Hello,

We build modular robot arms and sell them from a catalogue to university labs and small automation shops. For the next range we need an integrated robot joint: motor, gearing, position sensing and servo drive in one body that bolts between two links. We expect to take 500 a year and can pay about €1,200 each.

At the output we need 169 N m rated, 411 N m in short peaks, and 132 degrees a second from a 48 V supply at 580 W. The supply may lie anywhere from 24 to 80 V. It precharges the joint and takes back up to 300 W. Customers hang up to 34 kg half a metre off the axis, with the axis at any angle. That load must stay up when power fails or someone presses stop, whatever the controller is doing.

Labs do force control, so we want no free play at the output, and the output angle known at switch-on without a homing run.

The links exist already. The fixed link has a 108.5 mm bore, through which the rear of the joint passes, and twelve M5 on a 132 mm circle against a 142 mm flange. The moving link takes sixteen M5 on a 100 mm circle. Customers pull their own cables, with plugs on, through the middle of the joint. They need 20 mm clear and nothing to snag on. Overall length may be 135 mm, connectors included. The arm's balance is reckoned with 3.97 kg for this joint.

Power and CAN come in at the rear and go on to the next joint. The arms work indoors in dry rooms. Grease must reach neither the outside nor the electronics. Small shops do their own repairs, so the electronics and whatever holds the load must come out without opening the gearing.

Please tell us what you would propose.

Regards

## Design

**What 34 kg at half a metre asks**

The payload makes 34 × 9.81 × 0.5 = 167 N m. With the axis level this is torque, just inside the rated 169 N m. With the axis upright it tilts the output instead. The 411 N m peak sizes the torque path.

**A gear round a cable passage**

A planetary gear must put its sun round the cables. With 20 mm clear, a tube and a shaft, the sun is at least 28 mm across. Two stages of 10:1 then need a ring of 9 × 28 = 252 mm, far over 142. Three stages fit the diameter, but every mesh adds play.

I choose a bought strain wave gear of the hat type, with 200 teeth on the flexspline and 202 on the circular spline. The flexspline's brim is clamped to the housing and the circular spline drives the output, so the ratio is 202 / 2 = 101. At 411 N m the 0.5 mm cup wall, 80.5 mm in mean diameter, carries 411,000 / (2 × 5,090 × 0.5) = 81 MPa in shear, before the stress of flexing.

**Motor torque against length**

At an assumed gear efficiency of 73%, the motor must give 169 / (101 × 0.73) = 2.3 N m rated and 5.6 N m peak, at 22 × 101 = 2,222 rpm. A frameless motor with a 16 mm stack and a 100 mm stator does this round a hollow shaft. A 51:1 gear would need twice the torque and so about a 32 mm stack. The joint would grow from 122 to 138 mm, over the limit.

Shaft power is 535 W. At 12 A that is 14.9 V rms a phase, or 36 V peak between lines. The other 12 V of the 48 must cover the drops in winding and bridge, to be worked out from the motor maker's data.

**Carrying the tilt**

Two ball bearings in the 24 mm width of the outer ring would stand about 12 mm apart and see 167 / 0.012 = 14 kN each. One crossed roller bearing on a 115 mm roller circle replaces them. I estimate its static moment at 2,800 N m, to be confirmed with the supplier.

Twelve M4 on the 132 mm circle clamp outer ring, brim and housing. The peak puts 411 / 0.066 = 6,200 N on that circle, so at a friction of 0.15 each screw must clamp with 3.5 kN, or 390 MPa in an M4. On the output side the customer's sixteen M5 go through output plate and circular spline into the bearing's inner ring. They need 3.4 kN each. Four M4 only hold the plate until the link is on.

**The shaft inside the gear**

The input shaft is 42CrMo4, bored 36 mm. Its front bearing sits in the front plate, whose hub reaches about 15 mm into the flexspline's cup, so this bearing adds no length. That bearing floats against a wave washer. The rear one is fixed in the housing's bulkhead and takes the cam's thrust.

The output tube runs through the shaft with at least 0.5 mm of air all round. Its bore is 32 mm at the output and narrows in one 10 mm cone to 22 mm, so a plug pushed in from the output meets no step.

At the rear the tube's end is 1.5 mm wide, and behind a wider cover bore a plug pushed in from there could catch on it. The cover's bore is therefore 22 mm too and hides that end. The two edges that face each other stand back by 0.8 mm, the cover's rounded and the tube's chamfered. Between them I leave 0.8 mm, as 0.3 mm could vanish in the length tolerances. The output ring's shims allow for 0.3 mm either way along the same chain, and the tube's tail and the cover's depth, turned to 0.1 mm either way, bring that to 0.5 mm. At least 0.3 mm stays free.

**Holding without power**

A brake at the output would have to hold the payload's full 167 N m. On the motor shaft a spring-applied 4 N m disc gives 4 × 101 = 404 N m at the output, 2.4 times the payload. It fits behind the bulkhead, on a 40 mm square of the shaft.

One switch feeds both gate drivers and brake. It needs a closed stop loop and the controller's arming signal. If either goes, the bridge is dead and the springs act.

**Two angles from one board**

One magnetic ring turns with the motor shaft and one with the output tube, so the output angle is read directly. Stacked one behind the other they would still fit the length, but they would need two boards, or sensors on both faces of one. I nest them, 42 to 55 mm inside 58.5 to 71 mm, in one plane facing one encoder board. The price aim decides this. Picked shims set each 0.5 mm sensor gap.

**Bar work at 500 a year**

A die-cast housing would still need its stator bore, bearing seat and pilots turned, so a die would save little but chips. Price and volume both point to bar.

- **Housing, rear cover, front plate and encoder hubs** are turned from 6061-T6.
- **Output plate and output tube** are turned from 7075-T6. The tube's wall is only 1.5 mm, and the higher yield makes it harder to dent.
- **Input shaft** is turned from hardened and tempered tube. Its seal tracks are induction hardened, and tracks and seats are ground.
- **Clamp plate and motor encoder shim** are laser cut from stainless sheet.

Turning asks for seats that must agree to be cut in one chucking. In the housing these are the front pilot with the stator bore, and the bearing seat with the brake's pilot. The cover screws stand on a 93 mm circle, inside the stator's 100 mm, so the stator enters from the flange end and the bulkhead lies behind it.

**Leads, heat and grease**

Phase, thermistor and brake leads run in gaps between the housing's rear ribs to plugs on the drive board. No lead of the joint crosses the moving parts. Five link capacitors hang in other gaps. The transistors pass their heat through a soft pad to a land in the cover.

Three lip seals and a set of O-rings close the grease room: at the output bearing, at the shaft's nose and behind its front bearing.

**Assembly and repair**

1. The stator is bonded in. The rear bearing and its clamp plate go in from behind.
2. The shaft enters from the front with front plate and rotor on it, and a snap ring fixes it.
3. Flexspline, output bearing and circular spline follow. The wave generator enters only when both splines are centred.
4. Output plate and tube close the front.
5. Brake, encoder hubs, the two boards and the cover go on from the rear.

In repair, step 5 runs backwards and the gearing stays shut. The link must be propped first.

**Check against the brief**

- **169 and 411 N m, 132 degrees a second:** to be tested. They rest on the 73% efficiency, on the motor's heating and on the gear's life.
- **580 W at 48 V:** not shown. Shaft and brake take 535 + 8 = 543 W, which leaves 37 W for all losses in motor and drive. These must be worked out, then tested.
- **24 to 80 V:** to be tested. The transistors stand 120 V, and the bridge switches off at 84 V. Full speed needs 48 V.
- **300 W back to the supply:** lowering 34 kg at full speed gives 167 × 2.30 = 384 W, about 280 W after gear losses, at steady speed; to be tested. Slowing the load returns more: at full speed 178 N m already makes 300 W, so the controller must limit its braking torque, which is still to be set. The joint has no braking resistor of its own.
- **34 kg at any angle:** to be tested, with the bearing's moment as estimated.
- **Load held at power loss or stop:** met by calculation for a load at rest, 404 against 167 N m; stopping it from full speed is to be tested. The brake's 0.1 mm gap grows with wear, and I expect renewal at 0.16 mm.
- **No free play:** to be tested.
- **Angle at switch-on:** met within one turn. The count of whole turns needs the host's battery.
- **Link interfaces:** met for the hole circles. The centring band is 108.5 mm, size on size with the link's bore, so that fit must still be agreed. The barrel behind it is 108 mm.
- **20 mm passage:** met, 22 mm at its narrowest, in tube and cover alike. Where they face each other both open to 23.6 mm, so their end faces lie 0.8 mm outside the path of a plug from either side.
- **135 mm length:** met, 122 mm over the present power connectors. The larger ones may stand at most 13 mm taller.
- **3.97 kg:** missed, at about 4.6 kg. Gear, output bearing, motor and brake alone weigh 3.0 kg. Leaving out the 0.25 kg brake would not close the gap and would drop the load, so the arm's balance must be reckoned again. Can your arms take 0.6 kg more at each joint?
- **Power and CAN to the next joint:** met for CAN, and for power only in part. The power connectors carry 15 A, so at 48 V two joints at full load cannot share one chain. Connectors and the copper between them must be rated for the whole chain, 2 × 12 = 24 A for two joints, behind a host's fuse that protects them. Larger connectors need room on the drive board and in the cover, which has to be worked out.
- **Dry rooms, grease kept in:** the connector windows are open, which suits dry rooms only. The seals are to be tested.
- **Repair without opening the gearing:** met for access. The brake must be held released with 12 V while it is fitted, and new encoder parts need calibrating.
- **€1,200:** not costed; quotes for 500 a year are needed before release. Bar work without dies, one encoder board and bought gear, bearing, motor and brake serve it.
- **End stop:** there is none, so the host must limit the travel that its cables allow.

**Hot plugs**

The model that follows still shows the 15 A connectors. They hold up its release, because a second joint on the chain can overheat them.

design.py (build123d, millimetres) builds the pieces and their assembly, and ends with product, the parts list, where each made piece names the folder of its shop programs. Its other words: bodies: what moves as one, the first standing still; joins: how the copies of a body hold; joints: a tree, each at 0 in the pose drawn; flexible: thin and springy; couples: gears, screws, belts and cables; cables: drawn only; order: each copy with the way it comes from, and how far; show: about six seconds of the product at work; stands: false if it is held, hung or bolted down; mounted: what a wall, door or bench holds; part_of: the larger machine; yearly: how many are made in a year; spec: the ratings, loads, sizes and flows of such a product; drives: what moves each axis; tools: tool points with their payload; unit: two parts of one bought reducer or screw. Part 1 of 2:

FILE: design.py
"""Integrated robot joint, size 142: frameless motor, hat-type strain wave gear 101:1, brake, two encoders and servo drive."""
import math

from build123d import *


# Every piece is built about its own z, which runs along the bore toward the rear cover. Z_ sizes are
# stations from the output face; angles are seen from the rear, anticlockwise from the right.

# ---------------------------------------------------------------- general
FIT = 0.03                # play of spigots and sliding seats (H7/g6)
CLOSE_FIT, GEAR_FIT = 0.02, 0.01     # of those that centre gear and output encoder: turned (H6/h6), ground (H5/h5)
EDGE, LEAD = 0.3, 0.5     # broken edge, lead-in chamfer
CLEAR = {2: 2.2, 2.5: 2.7, 3: 3.4, 4: 4.5, 5: 5.5}       # clearance holes
PITCH = {2: 0.4, 2.5: 0.45, 3: 0.5, 4: 0.7, 5: 0.8}
SINK = {2: 4.0, 2.5: 5.0, 3: 6.9}                        # countersinks
SUNK_HEAD = {2: 3.8, 2.5: 4.7, 3: 6.72}                  # the heads in them
M4_BORE = 7.5                                            # counterbore
JOURNAL_TIGHT, SEAT_PLAY = 0.01, 0.01                    # bearings: k5 on shafts, H6 under the clamp plate
DOWEL_D, DOWEL_L = 3, 20                                 # clocking pins

# ---------------------------------------------------------------- outside
FLANGE_D, BARREL_D, OUTPUT_D = 142, 108, 110
REGISTER_D, REGISTER_L = 108.5, 11.5     # the band next to the flange, on which the host's link centres
PLATE_T, SPLINE_T, RACE_W, BRIM_T, FLANGE_T, HOUSING_L, COVER_L = 6, 12.5, 24, 3.5, 11, 56.5, 15.5
Z_INNER = PLATE_T + SPLINE_T
Z_RACE = Z_INNER + 1
Z_BRIM = Z_RACE + RACE_W
Z_HOUSING = Z_BRIM + BRIM_T
Z_COVER = Z_HOUSING + HOUSING_L
LENGTH = Z_COVER + COVER_L

# ---------------------------------------------------------------- hole circles: (radius, count, first angle)
FLANGE_R, OUTPUT_R, RIB_R, BRAKE_R = 66, 50, 46.5, 35.5
MOUNT_HOLES = (FLANGE_R, 12, -15)        # fixed face of a size 32 hat gear: 12 x M5 on PCD 132
GEAR_SCREWS = (FLANGE_R, 12, 0)
TRANSIT_SCREW = (FLANGE_R, 1, MOUNT_HOLES[2])     # comes out when the joint is mounted
GEAR_DOWEL = (FLANGE_R, 1, 97.5)
OUTPUT_HOLES = (OUTPUT_R, 16, 0)         # output face of a size 32 hat gear: 16 x M5 on PCD 100
PLATE_SCREWS = (OUTPUT_R, 4, 56.25)
SPLINE_SCREWS = (OUTPUT_R, 4, 11.25)
OUTPUT_DOWEL = (OUTPUT_R, 1, 78.75)
TUBE_SCREWS = (24, 8, 22.5)
CAM_SCREWS = (24, 6, 0)
FRONT_SCREWS = (53.5, 6, 15)
CLAMP_SCREWS = (32.25, 4, 50)
BRAKE_SCREWS = (BRAKE_R, 3, 5)
BRAKE_POSTS = (BRAKE_R, 3, 65)
BRAKE_SPRINGS = (BRAKE_R, 6, 45)
HUB_SCREWS = (20.25, 4, 45)
SET_SCREW_ANGLES = (0, 90)
COVER_SCREWS = (RIB_R, 4, -10)
ENCODER_SCREWS = (RIB_R, 4, COVER_SCREWS[2] + 30)
DRIVE_SCREWS = (RIB_R, 4, COVER_SCREWS[2] + 60)
RIB_GAPS = (45.5, 12, COVER_SCREWS[2] + 15)

# ---------------------------------------------------------------- output plate and tube
RECESS_D, RECESS_T = 86, 0.3
PLATE_PILOT_D, PLATE_PILOT_L = 86, 1.3
PLATE_TROUGH = (58, 82, 3)                                     # grease room: inside, outside, floor
NOSE_SEAL, Z_NOSE_SEAL, SEAL_BOSS_D, NOSE_ROOM_D = (40, 47, 4), 7.7, 52, 42
TUBE_TAPPED = (3.9, 4.6)                                       # blind, so that no grease gets past the screws
PLATE_SCREW_SEAT, PLATE_DOWEL_DEPTH, Z_OUTPUT_DOWEL = 3, 3.5, 3.5
TUBE_FLANGE_D, TUBE_FLANGE_T, TUBE_BORE, REAR_BORE = 55, 2, 32, 22
TUBE_D, TUBE_NECK_D, TUBE_BODY_L, TUBE_TAPER_L = 35, 30, 68, 5
TUBE_BORE_L, FUNNEL_L = 65, 10                                 # one unbroken cone leads the host's plugs into the rear bore
TUBE_SEAT_D, TUBE_FLAT_R, TUBE_FLAT_L = 27, 13.1, 5            # for the encoder hub and its set screws

# ---------------------------------------------------------------- strain wave gear and output bearing
FLEX_TEETH, RING_TEETH = 200, 202
RATIO = RING_TEETH // (RING_TEETH - FLEX_TEETH)
Z_CAM, CAM_D, CAM_LIFT, CAM_W, WAVE_D = 8.5, 60, 0.4, 13, 80
CAM_BORE, CAM_HOLLOW_D, CAM_WEB_T = 41, 54, 5.5
WAVE_RACE_T, WAVE_BALL_D, WAVE_BALLS = 2, 7, 23
Z_FLEX, FLEX_BORE, FLEX_WALL, FLEX_BAND_D, FLEX_BAND_W, FLEX_KNEE = 8, 80.9, 0.5, 82.8, 14, 1.5
SPLINE_BORE, SPLINE_PILOT_D, SPLINE_PILOT_L, SPLINE_SCREW_SEAT = 83, 88, 3, 6.5
BRIM_BORE, BRIM_SPIGOT_D, BRIM_SPIGOT_L = 116, 120, 3          # the spigot centres the output bearing
Z_ROLLERS, ROLLER_PCD, ROLLER_D, ROLLERS, RACE_GAP = 34.5, 115, 6, 52, 1
INNER_W, INNER_FLARE_D, INNER_TAP_DEPTH = 23.5, 100, 9
SEAL_D, SEAL_W, SEAL_SUNK = 122, 6, 0.5
GEAR_SCREW_SEAT, GEAR_DOWEL_DEPTH = 5, 6
BRIM_O_RING, BRIM_GROOVE = (120, 1.5), (119.8, 124, 1.15)      # bore, cord; inside, outside, depth
SPLINE_O_RING, SPLINE_GROOVE = (89, 1), (88.8, 91.6, 0.75)
TUBE_O_RING, TUBE_GROOVE = (38, 1.5), (37.8, 42, 1.15)
FRONT_O_RING, FRONT_GROOVE_D, FRONT_GROOVE_W = (97, 1.5), 97.7, 2

# ---------------------------------------------------------------- input shaft and its bearings
FRONT_BEARING, REAR_BEARING, TUBE_BEARING = (50, 65, 7), (45, 58, 7), (25, 32, 4)     # 6810, 6809, 6705
FRONT_JOURNAL_D, FLOATING_SEAT_D = FRONT_BEARING[0] + JOURNAL_TIGHT, FRONT_BEARING[1] + FIT
REAR_JOURNAL_D, REAR_SEAT_D = REAR_BEARING[0] + JOURNAL_TIGHT, REAR_BEARING[1] + SEAT_PLAY
TUBE_JOURNAL_D, COVER_SEAT_D = TUBE_BEARING[0] - FIT, TUBE_BEARING[1] + 0.05     # bonded: a press fit would let go when warm
BALLS, Z_FRONT_BEARING, Z_REAR_BEARING = 24, 30, 75.7
MOTOR_SEAL, Z_MOTOR_SEAL = (50, 60, 7), 40                     # keeps the gear's grease from motor and brake
SEAL_TRACK_D, SEAL_LEAD = MOTOR_SEAL[0] - 0.05, (1, 1.5)       # the front bearing slips over it; lead-in on the diameter, its length
WASHER_BORE, WASHER_D, WASHER_H, WASHER_T = 60.5, 64.5, 1.5, 0.6
FRONT_T, FRONT_SUNK, FRONT_HUB_D, FRONT_L, FRONT_BORE = 3, 1.5, 70, 19.5, 55
Z_FRONT = Z_HOUSING + FRONT_SUNK - FRONT_L
Z_WASHER = Z_FRONT_BEARING + FRONT_BEARING[2]
Z_SNAP = Z_REAR_BEARING + REAR_BEARING[2]
SNAP_BORE, SNAP_W, SNAP_T, SNAP_GROOVE_W = 43.5, 2.3, 1.5, 1.6        # SW 45
Z_SHAFT, SHAFT_L, SHAFT_BORE, SHAFT_FLANGE_D, ROTOR_SEAT_D, ROTOR_TIGHT = 7, 91.5, 36, 54, 47, 0.05     # the rotor sits H7/r6
SHAFT_RELIEFS = [(45, 24, 42), (43, 42, 66), (40, 66, 83.5)]   # they lighten the rotor: diameter, from, to
SQUARE_AF, SQUARE_L, SQUARE_LEAD = 40, 6, 0.8
CAM_TAPPED, HUB_TAPPED = (5.5, 6.5), (4.5, 5.5)                # thread depth, drilled depth
Z_BULKHEAD, BULKHEAD_BORE, BULKHEAD_T = 74.5, 54, 10.5
LEAD_TROUGH = (78, 96, 1.5)                                    # clear of the stator's lead ring: inside, outside, depth
CLAMP_D, CLAMP_EAR_D, CLAMP_T, CLAMP_ROOM = 62, 7, 1.9, 0.6
CLAMP_NIP = 0.15                                               # the ring stands proud of its seat, also when it is 0.12 narrow

# ---------------------------------------------------------------- motor
Z_STACK, STACK_L, STATOR_D, STATOR_BORE, YOKE_BORE, STATOR_STOP_D = 53.5, 16, 100, 66, 91, 97
FRONT_SKIRT_D, FRONT_SKIRT_BORE, FRONT_SKIRT_L = STATOR_D - 0.1, 94, 4.2       # the front plate seals in the housing's bore for the stator
STATOR_TEETH, TOOTH_W, SHOE_T, SLOT_MOUTH = 18, 6, 1.5, 2.2
COIL_R, COIL_H, COIL_W, COIL_END = 35.6, 9, 12, 3.5
LEAD_RING = (80, 95, 1)
Z_LEAD_RING = Z_STACK + STACK_L + COIL_END
SLEEVE_D, SLEEVE_LIP_D, SLEEVE_LIP_T, SLEEVE_GRIP, SLEEVE_RELIEF_D = 60, 63, 1, 9, 54
POLES, MAGNET_T, MAGNET_ARC, BOND = 16, 2.4, 18, 0.03
POLE_RIB, BAND_T = (1, 2.2), 0.15                              # height and width of the ribs that space the magnets
ROTOR_D = SLEEVE_D + 2 * MAGNET_T
Z_SLEEVE = Z_STACK - SLEEVE_LIP_T

# ---------------------------------------------------------------- brake
Z_BRAKE, BRAKE_PILOT_L = Z_BULKHEAD + BULKHEAD_T, 2.5
BRAKE_D, BRAKE_BORE, BRAKE_BODY_T, BRAKE_COIL = 78, 47, 8, (52, 65, 6)
ARMATURE_T, DISC_D, DISC_T, END_PLATE_T, BRAKE_GAP, POST_D, BRAKE_NOTCH = 2, 64, 1.9, 1.5, 0.05, 5, 6.5     # drawn released
SPRING_D, SPRING_WIRE, SPRING_L = 3.6, 0.7, 6.5
Z_ARMATURE = Z_BRAKE + BRAKE_BODY_T
Z_DISC = Z_ARMATURE + ARMATURE_T + BRAKE_GAP
Z_END_PLATE = Z_DISC + DISC_T + BRAKE_GAP

# ---------------------------------------------------------------- rear room and cover
SPIGOT_D, SPIGOT_L, REAR_ROOM_D = 104, 1.5, 86
GAP_W, GAP_ARC, GAP_FLOOR = 10, 9, 3                           # gaps between the ribs
Z_RIBS = Z_COVER + SPIGOT_L
TAPPED = {GEAR_SCREWS: (4, 8.5, 9.7), FRONT_SCREWS: (3, 6, 7), COVER_SCREWS: (3, 7, 8.5),
          ENCODER_SCREWS: (2.5, 7, 8.5), DRIVE_SCREWS: (2.5, 7, 8.5)}     # blind holes: thread, its depth, drilled depth
COVER_T, COVER_BORE, COVER_SCREW_BORE, COVER_SCREW_SEAT = 2, REAR_BORE, 6, 3.3     # the bore hides the tube's end from plugs
TUBE_GAP, MOUTH = 0.8, 0.8                                     # between tube and cover; how far both edges there stand back
COVER_ROOM_D, LOBE_D, LOBE_CORNER, BOSS_D, BEARING_RELIEF = 102, 9.5, 3.5, 37, (30, 0.3)
POWER_WINDOW = [(7.6, 33.6), (1.6, 20.4), (14.3, 14.5), (22, 5.6), (28.8, 11), (21.6, 20.6), (20.4, 27.4)]
SERVICE_WINDOW = [(22.9, 5.4), (23.1, -1.1), (21.7, -7.2), (29.2, -8.2), (30.2, -0.8), (31.8, 0.8), (31, 6.4)]
WINDOW_CORNER, WINDOW_EDGE = 1.3, 0.15
LAMP_HOLE_D, LAMPS = 2, [(-21.5, -25.5), (11, -26)]
Z_TUBE_BEARING = LENGTH - COVER_T - TUBE_BEARING[2]

# ---------------------------------------------------------------- encoders
MOTOR_RING = (58.5, 71, 1.5)     # 128 master poles of 1.5 on a 61.1 circle, nonius track outside
OUTPUT_RING = (42, 55, 1.5)      # 128 master poles of 1.28 on a 52.2 circle, nonius track inside
SHIM = (27.1, 30, 0.5)           # picked from 0.2 to 0.8 to set the output ring's gap
MOTOR_SHIM_T, MOTOR_SHIM_BORE, MOTOR_SHIM_HOLE_D = 0.46, SHAFT_BORE + 0.2, 2.4     # picked from 0.3 to 0.91 to set the motor ring's gap
SENSOR_H, SENSOR_GAP = 0.9, 0.5
Z_RINGS = Z_RIBS - SENSOR_H - SENSOR_GAP - MOTOR_RING[2]
Z_MOTOR_HUB = Z_SHAFT + SHAFT_L + MOTOR_SHIM_T
HUB_BORE, HUB_PILOT_L, HUB_WEB_T, HUB_DISH_D = 32, 2.2, 1.6, 56.4
HUB_BODY_D, HUB_RELIEF, HUB_RIM_T = 62, 0.4, 1.1                      # clear of the brake and its screws
COLLAR_FLANGE_T, COLLAR_D, COLLAR_L, SET_SCREW_H = 1, 33, 7.5, 5      # the output encoder hub
Z_OUTPUT_HUB = Z_RINGS - COLLAR_FLANGE_T

# ---------------------------------------------------------------- boards and connectors
BOARD_D, BOARD_T, BOARD_GAP, ENCODER_BOARD_BORE, DRIVE_BOARD_BORE, BOARD_SPACER_D = 100, 1.6, 3, 35, 29, 5
Z_DRIVE = Z_RIBS + BOARD_T + BOARD_GAP
Z_PARTS = Z_DRIVE + BOARD_T
MOTOR_WAY, THERMISTOR_WAY, BRAKE_WAY, LEAD_R = 305, 335, 95, 46       # the rib gaps that carry leads
LEAD_NOTCHES = [(MOTOR_WAY, 41.5, 14), (THERMISTOR_WAY, 43, 5), (BRAKE_WAY, 43, 5)]     # angle, floor radius, width
CAP_ANGLES, CAP_R = (63, 125, 153, 243, 277), RIB_GAPS[0]             # the link capacitors hang in free rib gaps
CAP_D, CAP_L, CAP_PITCH, CAP_HOLE = 8, 20, 3.5, 0.8
POWER_R, POWER_ANGLE, POWER_PITCH = 26.4, 64.5, 6.3
XT30, XT30_PITCH, XT30_HOLE = (10.2, 5.2, 10.8), 5, 1.8               # Amass XT30UPB-M
SIGNAL_SOCKET = (2.9, 4, 4.25)                                        # JST SH, two ways, top entry
SIGNAL_PLACES = [(18.8, 15.2, 38), (22.45, 10.55, 38), (25.8, 3.1, 0), (25.8, -3.1, 0)]     # CAN in, CAN out, battery, stop loop
MOTOR_SOCKET_AT, MR30, MR30_PITCH, MR30_HOLE = (-16, -32.3), (12, 5.2), 3.5, 1.9            # Amass MR30PW
MR30_BACK, MR30_FACE, MR30_NOSE, MR30_PLUG_L, MR30_PEGS = 4, 8.5, 5.7, 11, [(5, -6.5), (5, 6.5)]
LEAD_SOCKET_R, LEAD_SOCKET, LEAD_PLUG, LEAD_PITCH = 36.5, (4.1, 5.8, 4.25), (5.5, 3.8, 2.6), 1.25    # JST GH, side entry
LEAD_PLUG_IN, PLUG_TIGHT = 3.2, 0.04
STACK_PLUG_AT = (11, -34)                                             # Hirose DF12 between the boards
FET, FET_X, FET_PITCH = (6, 5.15, 1), -24, 6.2
FETS = [(FET_X, FET_PITCH * (2.5 - k)) for k in range(6)]
PAD, PAD_GAP, LAND_X = (6, 36, 2), 1.5, -19.5                         # the pad is squeezed by a quarter
PHASE_WIRE_D, THIN_WIRE_D = 2, 0.9


# ---------------------------------------------------------------- sketch helpers
def polar(r, angle):
    return r * math.cos(math.radians(angle)), r * math.sin(math.radians(angle))


def angles(circle):
    return [circle[2] + 360 * k / circle[1] for k in range(circle[1])]


def spots(circle):
    return [polar(circle[0], a) for a in angles(circle)]


def on_rear(circle, z):
    """Places for holes that are drilled from the rear into the face at z."""
    return [Pos(x, y, z) for x, y in spots(circle)]


def on_front(circle, z=0):
    return [Pos(x, y, z) * Rot(180, 0, 0) for x, y in spots(circle)]


def contour(profile):
    """Corners (diameter, z[, chamfer[, radius]]) as points (r, z, signed radius of the arc that leads there)."""
    points = []
    for k, (d, z, *edge) in enumerate(profile):
        here, size = Vector(d / 2, z), max(edge, default=0)
        if not size:
            points.append((here.X, here.Y, 0))
            continue
        back, on = ((Vector(p[0] / 2, p[1]) - here).normalized() for p in (profile[k - 1], profile[(k + 1) % len(profile)]))
        a, b = here + back * size, here + on * size
        points += [(a.X, a.Y, 0), (b.X, b.Y, math.copysign(size, back.cross(on).Z) if len(edge) > 1 else 0)]
    return points


def groove(d, floor_d, z, width):
    return [(d, z), (floor_d, z), (floor_d, z + width), (d, z + width)]


def half_section(profile):
    """The sketch that a turned piece is revolved from."""
    points = contour(profile)
    with BuildSketch(Plane.XZ) as sketch:
        with BuildLine():
            for a, b in zip(points, points[1:] + points[:1]):
                if b[2]:
                    RadiusArc(a[:2], b[:2], b[2])
                else:
                    Line(a[:2], b[:2])
        make_face()
    return sketch.sketch


def annulus(bore, outside, z=0):
    with BuildSketch(Plane.XY.offset(z)) as sketch:
        Circle(outside / 2)
        Circle(bore / 2, mode=Mode.SUBTRACT)
    return sketch.sketch


def lobed(d, lobe_d, corner):
    """A disc that gives way to the cover's four screw bosses."""
    with BuildSketch() as sketch:
        Circle(d / 2)
        with PolarLocations(*COVER_SCREWS):
            Circle(lobe_d / 2, mode=Mode.SUBTRACT)
        fillet([v for v in sketch.vertices() if abs(math.hypot(v.X, v.Y) - d / 2) < 0.01 and abs(v.Y) > 0.01], corner)
    return sketch.sketch


def cover_pocket():
    """The room in the cover, round the bearing boss and the land that cools the transistors."""
    with BuildSketch() as island:
        Rectangle(-FET_X + PAD[0] / 2 + 0.5, BOSS_D, align=(Align.MAX, Align.CENTER))
        fillet(island.vertices().group_by(Axis.X)[0], 1)
        Circle(BOSS_D / 2)
    return lobed(COVER_ROOM_D, LOBE_D, LOBE_CORNER) - island.sketch


def window(corners):
    with BuildSketch() as sketch:
        Polygon(*corners, align=None)
        fillet(sketch.vertices(), WINDOW_CORNER)
    return sketch.sketch


def rib_gap(angle, z=0):
    with BuildSketch(Plane.XY.offset(z)) as sketch:
        SlotArc(Edge.make_circle(RIB_GAPS[0], start_angle=angle - GAP_ARC / 2, end_angle=angle + GAP_ARC / 2), GAP_W)
    return sketch.sketch


def eared(room=0):
    """The clamp plate's outline or, with room on the diameters, its pocket's."""
    with BuildSketch() as sketch:
        Circle((CLAMP_D + room) / 2)
        with PolarLocations(CLAMP_SCREWS[0] - CLAMP_EAR_D / 2, *CLAMP_SCREWS[1:]):
            SlotCenterToCenter(CLAMP_EAR_D, CLAMP_EAR_D + room)
    return sketch.sketch


def oval(d):
    """A circle of diameter d as the cam deflects it."""
    with BuildSketch() as sketch:
        Ellipse(d / 2 + CAM_LIFT, d / 2 - CAM_LIFT)
    return sketch.sketch


def board_outline(bore):
    disc = lobed(BOARD_D, LOBE_D + 1.2, LOBE_CORNER - 0.5)
    with BuildSketch() as sketch:
        add(disc)
        Circle(bore / 2, mode=Mode.SUBTRACT)
        for angle, floor, width in LEAD_NOTCHES:
            with PolarLocations(floor, 1, angle):
                RectangleRounded(12, width, 1.5, align=(Align.MIN, Align.CENTER), mode=Mode.SUBTRACT)
    return sketch.sketch


def keyed(plane, w, h, corner):
    """A plug's section: two corners are cut off, so that it enters one way only."""
    with BuildSketch(plane) as sketch:
        Rectangle(w, h)
        chamfer(sketch.vertices().group_by(Axis.Y)[-1], corner)
    return sketch.sketch


def power_places():
    return [Rot(0, 0, POWER_ANGLE) * Pos(POWER_R, side * POWER_PITCH / 2) for side in (1, -1)]


def power_pins():
    return [place * Pos(end * XT30_PITCH / 2, 0) for place in power_places() for end in (-1, 1)]


def capacitor_pins():
    """Plus and minus of each link capacitor."""
    return [Rot(0, 0, angle) * Pos(CAP_R, end * CAP_PITCH / 2) for angle in CAP_ANGLES for end in (-1, 1)]


# ---------------------------------------------------------------- turned profiles: (diameter, z[, chamfer[, radius]])
BULKHEAD = Z_BULKHEAD - Z_HOUSING
STATOR_STOP = Z_STACK + STACK_L - Z_HOUSING
RIB_TOP = HOUSING_L + SPIGOT_L
BEARING_STOP, CLAMP_FLOOR, BRAKE_FLOOR = Z_REAR_BEARING - Z_HOUSING, Z_SNAP - CLAMP_NIP - Z_HOUSING, Z_BRAKE - Z_HOUSING
HOUSING_PROFILE = [
    (BRIM_BORE, 0, EDGE), (FLANGE_D, 0, EDGE), (FLANGE_D, FLANGE_T, EDGE), (REGISTER_D, FLANGE_T, 0, 0.5),
    (REGISTER_D, FLANGE_T + REGISTER_L - (REGISTER_D - BARREL_D) / 2), (BARREL_D, FLANGE_T + REGISTER_L),
    (BARREL_D, HOUSING_L, 0.15), (SPIGOT_D - FIT, HOUSING_L), (SPIGOT_D - FIT, RIB_TOP, EDGE), (REAR_ROOM_D, RIB_TOP, EDGE),
    (REAR_ROOM_D, BRAKE_FLOOR + BRAKE_PILOT_L), (BRAKE_D + 2 * FIT, BRAKE_FLOOR + BRAKE_PILOT_L, LEAD), (BRAKE_D + 2 * FIT, BRAKE_FLOOR),
    (CLAMP_D + CLAMP_ROOM, BRAKE_FLOOR, EDGE), (CLAMP_D + CLAMP_ROOM, CLAMP_FLOOR), (REAR_SEAT_D, CLAMP_FLOOR, LEAD),
    (REAR_SEAT_D, BEARING_STOP), (BULKHEAD_BORE, BEARING_STOP), (BULKHEAD_BORE, BULKHEAD, EDGE), (STATOR_STOP_D, BULKHEAD),
    (STATOR_STOP_D, STATOR_STOP, EDGE), (STATOR_D, STATOR_STOP), (STATOR_D, FRONT_SUNK, LEAD), (BRIM_BORE, FRONT_SUNK)]

CEILING = COVER_L - COVER_T
BOSS_FACE = Z_TUBE_BEARING - Z_COVER
LAND_FACE = Z_PARTS + FET[2] + PAD_GAP - Z_COVER
COVER_TURNED_D = 2 * RIB_R - LOBE_D - 0.5
COVER_PROFILE = [
    (SPIGOT_D, 0, EDGE), (BARREL_D, 0, 0.15), (BARREL_D, COVER_L, LEAD), (COVER_BORE, COVER_L, 0, LEAD),
    (COVER_BORE, CEILING + BEARING_RELIEF[1], 0, MOUTH), (BEARING_RELIEF[0], CEILING + BEARING_RELIEF[1]), (BEARING_RELIEF[0], CEILING),
    (COVER_SEAT_D, CEILING), (COVER_SEAT_D, BOSS_FACE, EDGE), (COVER_TURNED_D, BOSS_FACE), (COVER_TURNED_D, SPIGOT_L),
    (SPIGOT_D, SPIGOT_L)]

WASHER_SEAT, MOTOR_SEAL_STOP = Z_WASHER + WASHER_H - Z_FRONT, Z_MOTOR_SEAL + MOTOR_SEAL[2] - Z_FRONT
FRONT_GROOVE = FRONT_L + (FRONT_SKIRT_L - FRONT_GROOVE_W) / 2
FRONT_PLATE_PROFILE = [
    (FLOATING_SEAT_D, 0, LEAD), (FRONT_HUB_D, 0, LEAD), (FRONT_HUB_D, FRONT_L - FRONT_T, 0, 1.5), (BRIM_BORE - CLOSE_FIT, FRONT_L - FRONT_T, EDGE),
    (BRIM_BORE - CLOSE_FIT, FRONT_L, EDGE), (FRONT_SKIRT_D, FRONT_L), *groove(FRONT_SKIRT_D, FRONT_GROOVE_D, FRONT_GROOVE, FRONT_GROOVE_W),
    (FRONT_SKIRT_D, FRONT_L + FRONT_SKIRT_L, EDGE), (FRONT_SKIRT_BORE, FRONT_L + FRONT_SKIRT_L, EDGE), (FRONT_SKIRT_BORE, FRONT_L),
    (FRONT_BORE, FRONT_L, EDGE), (FRONT_BORE, MOTOR_SEAL_STOP), (MOTOR_SEAL[1], MOTOR_SEAL_STOP), (MOTOR_SEAL[1], WASHER_SEAT, EDGE),
    (FLOATING_SEAT_D, WASHER_SEAT)]

TUBE_SEAT, SEAL_BOSS_TOP, NOSE_ROOM = RECESS_T + TUBE_FLANGE_T, Z_NOSE_SEAL + NOSE_SEAL[2], Z_SHAFT - 1
OUTPUT_PLATE_PROFILE = [
    (RECESS_D, 0), (OUTPUT_D, 0, EDGE), (OUTPUT_D, PLATE_T, EDGE), (PLATE_PILOT_D - FIT, PLATE_T),
    (PLATE_PILOT_D - FIT, PLATE_T + PLATE_PILOT_L, EDGE), (SEAL_BOSS_D, PLATE_T + PLATE_PILOT_L), (SEAL_BOSS_D, SEAL_BOSS_TOP, EDGE),
    (NOSE_SEAL[1], SEAL_BOSS_TOP, EDGE), (NOSE_SEAL[1], Z_NOSE_SEAL), (NOSE_ROOM_D, Z_NOSE_SEAL), (NOSE_ROOM_D, NOSE_ROOM),
    (TUBE_D + 0.2, NOSE_ROOM, EDGE), (TUBE_D + 0.2, TUBE_SEAT, LEAD), (TUBE_FLANGE_D, TUBE_SEAT), (TUBE_FLANGE_D, RECESS_T, 0.2),
    (RECESS_D, RECESS_T)]

TUBE_L = LENGTH - COVER_T + BEARING_RELIEF[1] - TUBE_GAP - RECESS_T
TUBE_SHOULDER, TUBE_JOURNAL = Z_OUTPUT_HUB - SHIM[2] - RECESS_T, Z_OUTPUT_HUB + COLLAR_L - RECESS_T
OUTPUT_TUBE_PROFILE = [
    (TUBE_BORE, 0, LEAD), (TUBE_FLANGE_D - FIT, 0, 0.2), (TUBE_FLANGE_D - FIT, TUBE_FLANGE_T, EDGE), (TUBE_D, TUBE_FLANGE_T),
    (TUBE_D, TUBE_BODY_L), (TUBE_NECK_D, TUBE_BODY_L + TUBE_TAPER_L), (TUBE_NECK_D, TUBE_SHOULDER), (TUBE_SEAT_D - CLOSE_FIT, TUBE_SHOULDER),
    (TUBE_SEAT_D - CLOSE_FIT, TUBE_JOURNAL, LEAD), (TUBE_JOURNAL_D, TUBE_JOURNAL), (TUBE_JOURNAL_D, TUBE_L, EDGE), (REAR_BORE, TUBE_L, MOUTH),
    (REAR_BORE, TUBE_BORE_L + FUNNEL_L), (TUBE_BORE, TUBE_BORE_L)]

CAM_FACE, FRONT_JOURNAL, SEAL_TRACK = Z_CAM + CAM_W - Z_SHAFT, Z_FRONT_BEARING - Z_SHAFT, Z_WASHER + 1 - Z_SHAFT
CAM_PILOT = CAM_FACE - CAM_WEB_T - LEAD
ROTOR_SEAT, REAR_JOURNAL, SNAP_GROOVE = Z_SLEEVE - Z_SHAFT, Z_REAR_BEARING - Z_SHAFT, Z_SNAP + SNAP_T - SNAP_GROOVE_W - Z_SHAFT
SHAFT_TAIL_D = REAR_BEARING[0] - 0.3     # the bearing slips over the tail
INPUT_SHAFT_PROFILE = [
    (SHAFT_BORE, 0, EDGE), (NOSE_SEAL[0] - SEAL_LEAD[0], 0), (NOSE_SEAL[0], SEAL_LEAD[1]), (NOSE_SEAL[0], CAM_PILOT),
    (CAM_BORE - GEAR_FIT, CAM_PILOT, 0.2), (CAM_BORE - GEAR_FIT, CAM_FACE), (SHAFT_FLANGE_D, CAM_FACE, EDGE), (SHAFT_FLANGE_D, FRONT_JOURNAL, EDGE),
    (FRONT_JOURNAL_D, FRONT_JOURNAL), (FRONT_JOURNAL_D, SEAL_TRACK), (SEAL_TRACK_D, SEAL_TRACK), (SEAL_TRACK_D, ROTOR_SEAT - SEAL_LEAD[1]),
    (SEAL_TRACK_D - SEAL_LEAD[0], ROTOR_SEAT), (ROTOR_SEAT_D + ROTOR_TIGHT, ROTOR_SEAT), (ROTOR_SEAT_D + ROTOR_TIGHT, REAR_JOURNAL, EDGE),
    (REAR_JOURNAL_D, REAR_JOURNAL), (REAR_JOURNAL_D, SNAP_GROOVE), (SNAP_BORE, SNAP_GROOVE), (SNAP_BORE, SNAP_GROOVE + SNAP_GROOVE_W),
    (SHAFT_TAIL_D, SNAP_GROOVE + SNAP_GROOVE_W), (SHAFT_TAIL_D, SHAFT_L, EDGE), (SHAFT_BORE, SHAFT_L, EDGE)]

RING_SEAT = Z_RINGS - Z_MOTOR_HUB
MOTOR_HUB_PROFILE = [
    (HUB_BORE, -HUB_PILOT_L, EDGE), (SHAFT_BORE - FIT, -HUB_PILOT_L, EDGE), (SHAFT_BORE - FIT, 0), (SHAFT_TAIL_D, 0),
    (SHAFT_TAIL_D + 2 * HUB_RELIEF, HUB_RELIEF), (HUB_BODY_D, HUB_RELIEF, EDGE), (HUB_BODY_D, RING_SEAT - HUB_RIM_T),
    (MOTOR_RING[1], RING_SEAT - HUB_RIM_T, 0.2),
    (MOTOR_RING[1], RING_SEAT), (MOTOR_RING[0] - FIT, RING_SEAT), (MOTOR_RING[0] - FIT, RING_SEAT + 1.2, EDGE),
    (HUB_DISH_D, RING_SEAT + 1.2), (HUB_DISH_D, HUB_WEB_T), (HUB_BORE, HUB_WEB_T, EDGE)]

OUTPUT_HUB_PROFILE = [
    (TUBE_SEAT_D, 0, EDGE), (OUTPUT_RING[1], 0, 0.2), (OUTPUT_RING[1], COLLAR_FLANGE_T), (OUTPUT_RING[0] - CLOSE_FIT, COLLAR_FLANGE_T),
    (OUTPUT_RING[0] - CLOSE_FIT, COLLAR_FLANGE_T + 1.2, EDGE), (COLLAR_D, COLLAR_FLANGE_T + 1.2), (COLLAR_D, COLLAR_L, 0.2), (TUBE_SEAT_D, COLLAR_L, 0.2)]


# ---------------------------------------------------------------- made pieces
def make_motor_housing():
    with BuildPart() as housing:
        revolve(half_section(HOUSING_PROFILE), Axis.Z)
        extrude(annulus(*BRIM_GROOVE[:2]), BRIM_GROOVE[2], mode=Mode.SUBTRACT)
        extrude(annulus(*LEAD_TROUGH[:2], BULKHEAD), LEAD_TROUGH[2], mode=Mode.SUBTRACT)
        extrude(Pos(0, 0, CLAMP_FLOOR) * eared(CLAMP_ROOM), BRAKE_FLOOR - CLAMP_FLOOR, mode=Mode.SUBTRACT)
        for angle in angles(RIB_GAPS):     # two gaps go on through the bulkhead, for the stator's leads
            floor = BULKHEAD + (-0.5 if angle in (MOTOR_WAY, THERMISTOR_WAY) else LEAD_TROUGH[2] + GAP_FLOOR)
            extrude(rib_gap(angle, floor), RIB_TOP - floor, dir=(0, 0, 1), mode=Mode.SUBTRACT)
        for circle, z, thread, depth in ((MOUNT_HOLES, 0, 5, FLANGE_T), (CLAMP_SCREWS, BULKHEAD, 2.5, BULKHEAD_T),
                                         (BRAKE_SCREWS, BULKHEAD, 3, BULKHEAD_T)):
            with Locations(*on_front(circle, z)):
                Hole(thread / 2, depth)
        with Locations(*on_rear(MOUNT_HOLES, FLANGE_T)):
            CounterSinkHole(5 / 2, CLEAR[5] / 2, FLANGE_T, 90)
        for circle, (thread, depth, drilled) in TAPPED.items():
            front = {GEAR_SCREWS: 0, FRONT_SCREWS: FRONT_SUNK}
            with Locations(*(on_front(circle, front[circle]) if circle in front else on_rear(circle, RIB_TOP))):
                CounterBoreHole((thread - PITCH[thread]) / 2, thread / 2, depth, drilled)
        with Locations(*on_front(GEAR_DOWEL)):
            CounterBoreHole(DOWEL_D / 2 - 0.1, DOWEL_D / 2, GEAR_DOWEL_DEPTH, GEAR_DOWEL_DEPTH + 1)
    return housing.part


def make_rear_cover():
    with BuildPart() as cover:
        revolve(half_section(COVER_PROFILE), Axis.Z)
        extrude(cover_pocket(), CEILING, dir=(0, 0, 1), mode=Mode.SUBTRACT)
        with Locations((LAND_X, 0, LAND_FACE)):
            Box(10, BOSS_D + 2, 1, align=(Align.MAX, Align.CENTER, Align.MAX), mode=Mode.SUBTRACT)
        for corners in (POWER_WINDOW, SERVICE_WINDOW):
            extrude(window(corners), COVER_L, dir=(0, 0, 1), mode=Mode.SUBTRACT)
        mouths = cover.faces().sort_by(Axis.Z)[-1].inner_wires()
        chamfer([edge for wire in mouths if len(wire.edges()) > 2 for edge in wire.edges()], WINDOW_EDGE)
        with Locations(*on_rear(COVER_SCREWS, COVER_L)):
            CounterBoreHole(CLEAR[3] / 2, COVER_SCREW_BORE / 2, COVER_SCREW_SEAT)
            CounterSinkHole(CLEAR[3] / 2, COVER_SCREW_BORE / 2 + EDGE, COVER_SCREW_SEAT, 90)
        with Locations(*LAMPS):
            Hole(LAMP_HOLE_D / 2)
    return cover.part


def make_front_plate():
    with BuildPart() as plate:
        revolve(half_section(FRONT_PLATE_PROFILE), Axis.Z)
        with Locations(*on_front(FRONT_SCREWS, FRONT_L - FRONT_T)):
            CounterSinkHole(CLEAR[3] / 2, SINK[3] / 2, FRONT_T, 90)
    return plate.part


def make_output_plate():
    with BuildPart() as plate:
        revolve(half_section(OUTPUT_PLATE_PROFILE), Axis.Z)
        extrude(annulus(*PLATE_TROUGH), PLATE_T, mode=Mode.SUBTRACT)
        extrude(annulus(*TUBE_GROOVE[:2], TUBE_SEAT), TUBE_GROOVE[2], mode=Mode.SUBTRACT)
        with PolarLocations(*OUTPUT_HOLES):
            Hole(CLEAR[5] / 2)
        with Locations(*on_front(PLATE_SCREWS)):
            CounterBoreHole(CLEAR[4] / 2, M4_BORE / 2, PLATE_SCREW_SEAT)
        with Locations(*on_front(TUBE_SCREWS, TUBE_SEAT)):
            CounterBoreHole((2.5 - PITCH[2.5]) / 2, 2.5 / 2, *TUBE_TAPPED)
        with Locations(*on_rear(OUTPUT_DOWEL, PLATE_T)):
            Hole((DOWEL_D + 0.1) / 2, PLATE_DOWEL_DEPTH)
    return plate.part


def make_output_tube():
    with BuildPart() as tube:
        revolve(half_section(OUTPUT_TUBE_PROFILE), Axis.Z)
        with Locations(*on_front(TUBE_SCREWS)):
            CounterSinkHole(CLEAR[2.5] / 2, SINK[2.5] / 2, TUBE_FLANGE_T, 90)
        with Locations(*[Rot(0, 0, angle) * Pos(TUBE_FLAT_R, 0, TUBE_JOURNAL) for angle in SET_SCREW_ANGLES]):
            Box(2, TUBE_SEAT_D, TUBE_FLAT_L, align=(Align.MIN, Align.CENTER, Align.MAX), mode=Mode.SUBTRACT)
    return tube.part


def make_input_shaft():
    with BuildPart() as shaft:
        revolve(half_section(INPUT_SHAFT_PROFILE), Axis.Z)
        for d, start, end in SHAFT_RELIEFS:
            with Locations((0, 0, start)):
                Cylinder(d / 2, end - start, align=(Align.CENTER, Align.CENTER, Align.MIN), mode=Mode.SUBTRACT)
        flat, root = SQUARE_AF / 2, SHAFT_L - SQUARE_L
        for angle in (0, 90, 180, 270):     # the square that drives the brake disc, with its lead-in
            with BuildSketch(Plane.XZ.rotated((0, 0, angle))):
                Polygon((flat, root), (SQUARE_AF, root), (SQUARE_AF, SHAFT_L), (flat - SQUARE_LEAD, SHAFT_L), (flat, SHAFT_L - SQUARE_LEAD), align=None)
            extrude(amount=flat, both=True, mode=Mode.SUBTRACT)
        with Locations(*on_front(CAM_SCREWS, CAM_FACE)):
            CounterBoreHole((3 - PITCH[3]) / 2, 3 / 2, *CAM_TAPPED)
        with Locations(*on_rear(HUB_SCREWS, SHAFT_L)):
            CounterBoreHole((2 - PITCH[2]) / 2, 2 / 2, *HUB_TAPPED)
    return shaft.part


def make_clamp_plate():
    with BuildPart() as plate:
        extrude(eared(), CLAMP_T)
        Hole(BULKHEAD_BORE / 2)
        with Locations(*on_rear(CLAMP_SCREWS, CLAMP_T)):
            CounterSinkHole(CLEAR[2.5] / 2, SINK[2.5] / 2, CLAMP_T, 90)
    return plate.part


def make_motor_encoder_shim():
    with BuildPart() as shim:
        extrude(annulus(MOTOR_SHIM_BORE, SHAFT_TAIL_D), MOTOR_SHIM_T)
        with PolarLocations(*HUB_SCREWS):
            Hole(MOTOR_SHIM_HOLE_D / 2)
    return shim.part


def make_motor_encoder_hub():
    with BuildPart() as hub:
        revolve(half_section(MOTOR_HUB_PROFILE), Axis.Z)
        with Locations(*on_rear(HUB_SCREWS, HUB_WEB_T)):
            CounterSinkHole(CLEAR[2] / 2, SINK[2] / 2, HUB_WEB_T, 90)
    return hub.part


def make_output_encoder_hub():
    with BuildPart() as hub:
        revolve(half_section(OUTPUT_HUB_PROFILE), Axis.Z)
        with Locations(*[Rot(0, 0, angle) * Pos(COLLAR_D / 2, 0, SET_SCREW_H) * Rot(0, 90, 0) for angle in SET_SCREW_ANGLES]):
            Hole(3 / 2, (COLLAR_D - TUBE_SEAT_D) / 2 + 1)
    return hub.part


def make_encoder_board():
    with BuildPart() as board:
        extrude(board_outline(ENCODER_BOARD_BORE), BOARD_T, dir=(0, 0, 1))
        with BuildSketch():     # the drive's link capacitors pass through
            with Locations(*[Rot(0, 0, angle) * Pos(CAP_R + CAP_D / 2, 0) for angle in CAP_ANGLES]):
                SlotCenterToCenter(CAP_D, CAP_D + 1)
        extrude(amount=BOARD_T, mode=Mode.SUBTRACT)
        with Locations(*spots(ENCODER_SCREWS), *spots(DRIVE_SCREWS)):
            Hole(CLEAR[2.5] / 2)
    return board.part


def make_drive_board():
    with BuildPart() as board:
        extrude(board_outline(DRIVE_BOARD_BORE), BOARD_T, dir=(0, 0, 1))
        with PolarLocations(*DRIVE_SCREWS):
            Hole(CLEAR[2.5] / 2)
        with Locations(*power_pins()):
            Hole(XT30_HOLE / 2)
        with Locations(*capacitor_pins()):
            Hole(CAP_HOLE / 2)
        with Locations(MOTOR_SOCKET_AT):
            with GridLocations(0, MR30_PITCH, 1, 3):
                Hole(MR30_HOLE / 2)
            with Locations(*MR30_PEGS):
                Hole(0.5)
    return board.part


def make_thermal_pad():
    with BuildPart() as pad:
        with BuildSketch():
            RectangleRounded(*PAD[:2], 1)
        extrude(amount=PAD[2])
    return pad.part


# ---------------------------------------------------------------- bought: gear set and output bearing
def make_flexspline():
    # The toothed band is drawn plain, at the envelope of its wave; toward the diaphragm the cup stays round
    hat, cup_d, spigot_d = Z_BRIM - Z_FLEX, WAVE_D + 2 * FLEX_WALL, BRIM_SPIGOT_D - GEAR_FIT
    with BuildPart() as spline:
        revolve(half_section([
            (FLEX_BORE, 0), (FLEX_BAND_D, 0, EDGE), (FLEX_BAND_D, FLEX_BAND_W), (FLEX_BORE + 2 * FLEX_WALL, FLEX_BAND_W + 2),
            (cup_d, hat - 2 * FLEX_KNEE), (cup_d, hat, 0, FLEX_KNEE), (BRIM_BORE, hat, 0, 0.5), (BRIM_BORE, hat - BRIM_SPIGOT_L, EDGE),
            (spigot_d, hat - BRIM_SPIGOT_L, EDGE), (spigot_d, hat), (FLANGE_D, hat, EDGE), (FLANGE_D, hat + BRIM_T, EDGE),
            (BRIM_BORE, hat + BRIM_T, EDGE), (BRIM_BORE, hat + FLEX_WALL, 0, 1), (WAVE_D, hat + FLEX_WALL, 0, FLEX_KNEE + FLEX_WALL),
            (WAVE_D, hat - 2 * FLEX_KNEE), (FLEX_BORE, FLEX_BAND_W + 2)]), Axis.Z)
        for circle, d in ((MOUNT_HOLES, CLEAR[5]), (GEAR_SCREWS, CLEAR[4]), (GEAR_DOWEL, DOWEL_D + 0.1)):
            with PolarLocations(*circle):
                Hole(d / 2)
    return spline.part


def make_circular_spline():
    recess, length = PLATE_PILOT_L + 0.2, SPLINE_T + SPLINE_PILOT_L
    with BuildPart() as spline:
        revolve(half_section([
            (PLATE_PILOT_D, 0, EDGE), (OUTPUT_D, 0, EDGE), (OUTPUT_D, SPLINE_T, EDGE), (SPLINE_PILOT_D - GEAR_FIT, SPLINE_T),
            (SPLINE_PILOT_D - GEAR_FIT, length, EDGE), (SPLINE_BORE, length, EDGE), (SPLINE_BORE, recess), (PLATE_PILOT_D, recess)]), Axis.Z)
        for z in (0, SPLINE_T - SPLINE_GROOVE[2]):
            extrude(annulus(*SPLINE_GROOVE[:2], z), SPLINE_GROOVE[2], mode=Mode.SUBTRACT)
        for circle, d in ((OUTPUT_HOLES, CLEAR[5]), (PLATE_SCREWS, CLEAR[4]), (OUTPUT_DOWEL, DOWEL_D + 0.1)):
            with PolarLocations(*circle):
                Hole(d / 2)
        with Locations(*on_front(SPLINE_SCREWS)):
            CounterBoreHole(CLEAR[4] / 2, M4_BORE / 2, SPLINE_SCREW_SEAT)
    return spline.part


def make_wave_generator():
    """The gear maker's ground cam; it comes with the wave bearing pressed and bonded on."""
    web = CAM_W - CAM_WEB_T
    with BuildPart() as cam:
        revolve(half_section([(CAM_HOLLOW_D, 0, EDGE), (WAVE_D, 0), (WAVE_D, CAM_W), (CAM_BORE, CAM_W, LEAD), (CAM_BORE, web), (CAM_HOLLOW_D, web)]), Axis.Z)
        extrude(oval(CAM_D), CAM_W, dir=(0, 0, 1), mode=Mode.INTERSECT)
        with PolarLocations(*CAM_SCREWS):
            Hole(CLEAR[3] / 2)
    return cam.part


def make_wave_bearing():
    middle = (CAM_D + WAVE_D) / 4
    with BuildPart() as bearing:
        extrude(oval(CAM_D + 2 * WAVE_RACE_T) - oval(CAM_D), CAM_W, dir=(0, 0, 1))
        extrude(oval(WAVE_D) - oval(WAVE_D - 2 * WAVE_RACE_T), CAM_W, dir=(0, 0, 1))
        for angle in angles((middle, WAVE_BALLS, 8)):
            with Locations(Rot(0, 0, angle) * Pos(middle + CAM_LIFT * math.cos(math.radians(2 * angle)), 0, CAM_W / 2)):
                Sphere(WAVE_BALL_D / 2, rotation=(0, 0, 90))
    return bearing.part


def raceway(z, side):
    """The corners of a 90 degree groove, outward (side 1) or inward (side -1)."""
    reach = (ROLLER_D + 2 * FIT) / math.sqrt(2)
    mouth = reach - RACE_GAP / 2
    return [(ROLLER_PCD + side * RACE_GAP, z + side * mouth), (ROLLER_PCD + 2 * side * reach, z), (ROLLER_PCD + side * RACE_GAP, z - side * mouth)]


def make_outer_ring():
    bore, seal_stop, floor = ROLLER_PCD + RACE_GAP, SEAL_SUNK + SEAL_W, RACE_W - BRIM_SPIGOT_L - 0.2
    with BuildPart() as ring:
        revolve(half_section([(SEAL_D, 0), (FLANGE_D, 0, EDGE), (FLANGE_D, RACE_W, EDGE), (BRIM_SPIGOT_D, RACE_W), (BRIM_SPIGOT_D, floor), (bore, floor),
                              *raceway(Z_ROLLERS - Z_RACE, 1), (bore, seal_stop), (SEAL_D, seal_stop)]), Axis.Z)
        extrude(annulus(*BRIM_GROOVE[:2], RACE_W), -BRIM_GROOVE[2], mode=Mode.SUBTRACT)
        with PolarLocations(*MOUNT_HOLES):
            Hole(CLEAR[5] / 2)
        with Locations(*on_front(GEAR_SCREWS)):
            CounterBoreHole(CLEAR[4] / 2, M4_BORE / 2, GEAR_SCREW_SEAT)
        with Locations(*on_rear(GEAR_DOWEL, RACE_W)):
            Hole((DOWEL_D + 0.1) / 2, DOWEL_L - GEAR_DOWEL_DEPTH - BRIM_T + 1)
    return ring.part

def make_inner_ring():
    outside, land = ROLLER_PCD - RACE_GAP, Z_RACE + SEAL_SUNK + SEAL_W + 1 - Z_INNER
    with BuildPart() as ring:
        revolve(half_section([
            (SPLINE_PILOT_D, 0, EDGE), (OUTPUT_D, 0, EDGE), (OUTPUT_D, land), (outside, land), *raceway(Z_ROLLERS - Z_INNER, -1),
            (outside, INNER_W, EDGE), (INNER_FLARE_D, INNER_W), (SPLINE_PILOT_D, SPLINE_PILOT_L + 1)]), Axis.Z)
        for circle, d, depth in ((OUTPUT_HOLES, 5, INNER_TAP_DEPTH), (PLATE_SCREWS, 4, INNER_TAP_DEPTH), (SPLINE_SCREWS, 4, INNER_TAP_DEPTH),
                                 (OUTPUT_DOWEL, DOWEL_D, Z_OUTPUT_DOWEL + DOWEL_L - Z_INNER)):
            with Locations(*on_front(circle)):
                Hole(d / 2, depth)
    return ring.part


def make_roller_set():
    with BuildPart() as rollers:
        extrude(annulus(ROLLER_PCD - 0.5, ROLLER_PCD + 0.5), ROLLER_D * 0.8, both=True)     # cage
        for k, angle in enumerate(angles((0, ROLLERS, 180 / ROLLERS))):
            with PolarLocations(ROLLER_PCD / 2, 1, angle):
                Cylinder(ROLLER_D / 2, ROLLER_D - 0.3, rotation=(0, 45 if k % 2 else -45, 0))
    return rollers.part


def make_lip_seal(bore, outside, width):
    """Closed side at z = 0; the lip is drawn 0.1 into its shaft, and the rubber coat 0.05 into its bore."""
    with BuildPart() as seal:
        revolve(half_section([
            (bore + 0.4, 0), (outside + 0.1, 0, EDGE), (outside + 0.1, width, LEAD), (outside - 2.4, width), (outside - 2.4, 1.4), (bore + 3.4, 1.4),
            (bore + 3.4, width - 1), (bore + 1.4, width - 1), (bore - 0.2, width - 2), (bore + 1.4, 1.4)]), Axis.Z)
    return seal.part


def make_o_ring(bore, cord):
    with BuildPart() as ring:
        Torus((bore + cord) / 2, cord / 2)
    return ring.part


# ---------------------------------------------------------------- bought: ball bearings and what holds them
def make_bearing_inner(bore, outside, width):
    land, ball = bore + 0.32 * (outside - bore), 0.28 * (outside - bore)
    with BuildPart() as ring:
        revolve(half_section([(bore, 0, EDGE), (land, 0), (land, width), (bore, width, EDGE)]), Axis.Z)
        with Locations((0, 0, width / 2)):
            Torus((bore + outside) / 4, ball / 2 + FIT, mode=Mode.SUBTRACT)
    return ring.part


def make_bearing_outer(bore, outside, width):
    """With its balls and its two seals, which lie a little below the faces."""
    lip, land, ball = bore + 0.32 * (outside - bore) + 0.1, outside - 0.32 * (outside - bore), 0.28 * (outside - bore)
    with BuildPart() as ring:
        revolve(half_section([(land, 0), (outside, 0, EDGE), (outside, width, EDGE), (land, width)]), Axis.Z)
        for z in (EDGE, width - EDGE - 0.4):
            extrude(annulus(lip, land + 0.2, z), 0.4)
        with Locations(*on_rear(((bore + outside) / 4, BALLS, 0), width / 2)):
            Sphere(ball / 2)
    return ring.part


def make_wave_washer():
    """Drawn 0.04 into both its seats; it is 3 high when free, and presses with about 60 N."""
    wave, swing = (WASHER_BORE + WASHER_D) / 4, (WASHER_H - WASHER_T) / 2 + 0.04
    line = [(wave * k / 8, (WASHER_H - WASHER_T) / 2 + swing * math.cos(math.pi * k / 4)) for k in range(-12, 13)]
    with BuildPart() as washer:
        with BuildSketch(Plane.XZ):
            with BuildLine():
                under = Spline(*line)
                over = Spline(*[(x, z + WASHER_T) for x, z in line])
                Line(under @ 0, over @ 0)
                Line(under @ 1, over @ 1)
            make_face()
        extrude(amount=WASHER_D, both=True)
        extrude(annulus(WASHER_BORE, WASHER_D), 2 * WASHER_H, both=True, mode=Mode.INTERSECT)
    return washer.part


def make_snap_ring():
    with BuildPart() as ring:
        extrude(annulus(SNAP_BORE, SNAP_BORE + 2 * SNAP_W), SNAP_T)
        with PolarLocations(SNAP_BORE / 2 + SNAP_W, 1, 90):
            Box(8, 3, 4 * SNAP_T, mode=Mode.SUBTRACT)
    return ring.part


def make_ring(bore, outside, width):
    with BuildPart() as ring:
        extrude(annulus(bore, outside), width)
    return ring.part


def make_encoder_ring(bore, outside, width):
    with BuildPart() as ring:
        revolve(half_section([(bore, 0, EDGE), (outside, 0), (outside, width), (bore, width)]), Axis.Z)
    return ring.part


# ---------------------------------------------------------------- bought: motor
def make_stator_core():
    with BuildPart() as core:
        revolve(half_section([(YOKE_BORE, 0), (STATOR_D - 2 * BOND, 0, EDGE), (STATOR_D - 2 * BOND, STACK_L, EDGE), (YOKE_BORE, STACK_L)]), Axis.Z)
        with BuildSketch():
            Circle(STATOR_BORE / 2 + SHOE_T)
            with PolarLocations(STATOR_BORE / 2, STATOR_TEETH):
                Rectangle((YOKE_BORE - STATOR_BORE) / 2 + 1, TOOTH_W, align=(Align.MIN, Align.CENTER))
            Circle(STATOR_BORE / 2, mode=Mode.SUBTRACT)
            with PolarLocations(STATOR_BORE / 2, STATOR_TEETH, 180 / STATOR_TEETH):
                Rectangle(4 * SHOE_T, SLOT_MOUTH, mode=Mode.SUBTRACT)
        extrude(amount=STACK_L)
    return core.part


def make_stator_coil():
    with BuildPart() as coil:
        with BuildSketch(Plane.YZ):
            RectangleRounded(COIL_W, STACK_L + 2 * COIL_END, COIL_END)
            Rectangle(TOOTH_W, STACK_L, mode=Mode.SUBTRACT)
        extrude(amount=COIL_H)
    return coil.part


def make_rotor_sleeve():
    """The motor maker's rotor comes magnetised, banded and balanced."""
    length = SLEEVE_LIP_T + STACK_L
    with BuildPart() as sleeve:
        revolve(half_section([
            (ROTOR_SEAT_D, 0, EDGE), (SLEEVE_LIP_D, 0, EDGE), (SLEEVE_LIP_D, SLEEVE_LIP_T), (SLEEVE_D, SLEEVE_LIP_T), (SLEEVE_D, length),
            (SLEEVE_RELIEF_D, length, EDGE), (SLEEVE_RELIEF_D, SLEEVE_GRIP), (ROTOR_SEAT_D, SLEEVE_GRIP, EDGE)]), Axis.Z)
        with BuildSketch(Plane.XY.offset(SLEEVE_LIP_T)):
            with PolarLocations(SLEEVE_D / 2, POLES, (MAGNET_ARC + 360 / POLES) / 2):
                Rectangle(2 * POLE_RIB[0], POLE_RIB[1])
        extrude(amount=STACK_L)
    return sleeve.part


def make_magnet():
    bore, outside = SLEEVE_D + 2 * BOND, ROTOR_D
    with BuildPart() as magnet:
        revolve(half_section([(bore, 0, EDGE), (outside, 0, EDGE), (outside, STACK_L, EDGE), (bore, STACK_L, EDGE)]), Axis.Z, MAGNET_ARC)
    return magnet.part


# ---------------------------------------------------------------- bought: brake
def make_brake_body():
    with BuildPart() as body:
        revolve(half_section([(BRAKE_BORE, 0, EDGE), (BRAKE_D, 0, LEAD), (BRAKE_D, BRAKE_BODY_T), (BRAKE_BORE, BRAKE_BODY_T)]), Axis.Z)
        extrude(annulus(*BRAKE_COIL[:2], BRAKE_BODY_T), -BRAKE_COIL[2] - 0.2, mode=Mode.SUBTRACT)
        for circle, d, depth in ((BRAKE_SCREWS, CLEAR[3], BRAKE_BODY_T), (BRAKE_POSTS, 3, BRAKE_BODY_T), (BRAKE_SPRINGS, SPRING_D + 0.2, SPRING_L)):
            with Locations(*on_rear(circle, BRAKE_BODY_T)):
                Hole(d / 2, depth)
    return body.part


def make_brake_plate(thickness, hole_d):
    """The armature, which slides on the posts, and the end plate, which is screwed onto them."""
    with BuildPart() as plate:
        extrude(annulus(BRAKE_BORE, BRAKE_D), thickness)
        with BuildSketch():
            with PolarLocations(BRAKE_R + BRAKE_NOTCH / 2, *BRAKE_SCREWS[1:]):
                SlotCenterToCenter(BRAKE_NOTCH, BRAKE_NOTCH)
        extrude(amount=thickness, mode=Mode.SUBTRACT)
        with PolarLocations(*BRAKE_POSTS):
            Hole(hole_d / 2)
    return plate.part


def make_brake_disc():
    with BuildPart() as disc:
        with BuildSketch():
            Circle(DISC_D / 2)
            RectangleRounded(SQUARE_AF + 0.1, SQUARE_AF + 0.1, 9, mode=Mode.SUBTRACT)
        extrude(amount=DISC_T)
        chamfer(disc.faces().sort_by(Axis.Z)[0].inner_wires()[0].edges(), EDGE)
    return disc.part


# ---------------------------------------------------------------- bought: connectors, transistors and capacitors
def make_power_socket():
    length, width, height = XT30
    with BuildPart() as socket:
        for wall, z, mode in ((0, 0, Mode.ADD), (0.65, height - 6.2, Mode.SUBTRACT)):
            with BuildSketch(Plane.XY.offset(z)) as section:     # the round end marks the minus pin
                Rectangle(length - 2 * wall, width - 2 * wall)
                fillet(section.vertices().group_by(Axis.X)[0], 2.3 - wall)
                fillet(section.vertices().group_by(Axis.X)[-1], 0.4)
            extrude(amount=height - z, mode=mode)
        with GridLocations(XT30_PITCH, 0, 2, 1):
            Hole(1)
    return socket.part


def make_power_pin():
    with BuildPart() as pin:
        Cylinder(1, XT30[2] - 1, align=(Align.CENTER, Align.CENTER, Align.MIN))
        fillet(pin.edges().sort_by(Axis.Z)[-1], 0.7)
        with Locations((0, 0, XT30[2] - 1)):
            Box(0.3, 3, 7, mode=Mode.SUBTRACT)
        Cylinder(XT30_HOLE / 2 - 0.1, BOARD_T + 1.2, align=(Align.CENTER, Align.CENTER, Align.MAX))
    return pin.part


def make_signal_socket():
    depth, width, height = SIGNAL_SOCKET
    with BuildPart() as socket:
        Box(depth, width, height, align=(Align.CENTER, Align.CENTER, Align.MIN))
        with BuildSketch(Plane.XY.offset(height)):
            Rectangle(depth - 1, width - 1)
            with Locations((0.3, -0.5), (0.3, 0.5)):
                Rectangle(0.6, 0.2, mode=Mode.SUBTRACT)
        extrude(amount=-3, mode=Mode.SUBTRACT)
    return socket.part


def make_motor_socket():
    width, height = MR30
    across = Plane.YZ.shift_origin((0, 0, height / 2))
    with BuildPart() as socket:
        extrude(keyed(across.offset(MR30_BACK), width, height, 1.2), MR30_FACE - MR30_BACK)
        extrude(keyed(across.offset(MR30_FACE), width - 1.4, height - 1.4, 0.9), MR30_NOSE)
        with Locations((MR30_PEGS[0][0], 0, 1)):
            Box(2, 15.5, 2)
        with Locations(*MR30_PEGS):
            Cylinder(0.4, BOARD_T + 1, align=(Align.CENTER, Align.CENTER, Align.MAX))
        with GridLocations(0, MR30_PITCH, 1, 3):     # three angled tails
            Cylinder(MR30_HOLE / 2 - 0.15, height + 1.2)
        with BuildSketch(across):
            with GridLocations(MR30_PITCH, 0, 3, 1):
                Rectangle(1.4, 1)
        extrude(amount=MR30_BACK)
        split(bisect_by=Plane.XY.offset(-BOARD_T - 1))
    return socket.part


def make_motor_plug():
    width, height = MR30
    with BuildPart() as plug:
        extrude(keyed(Plane.YZ, width, height - 0.2, 1.2), MR30_PLUG_L)
        extrude(keyed(Plane.YZ, width - 1.4 - PLUG_TIGHT, height - 1.4 - PLUG_TIGHT, 0.9), MR30_NOSE + 0.3, mode=Mode.SUBTRACT)
    return plug.part
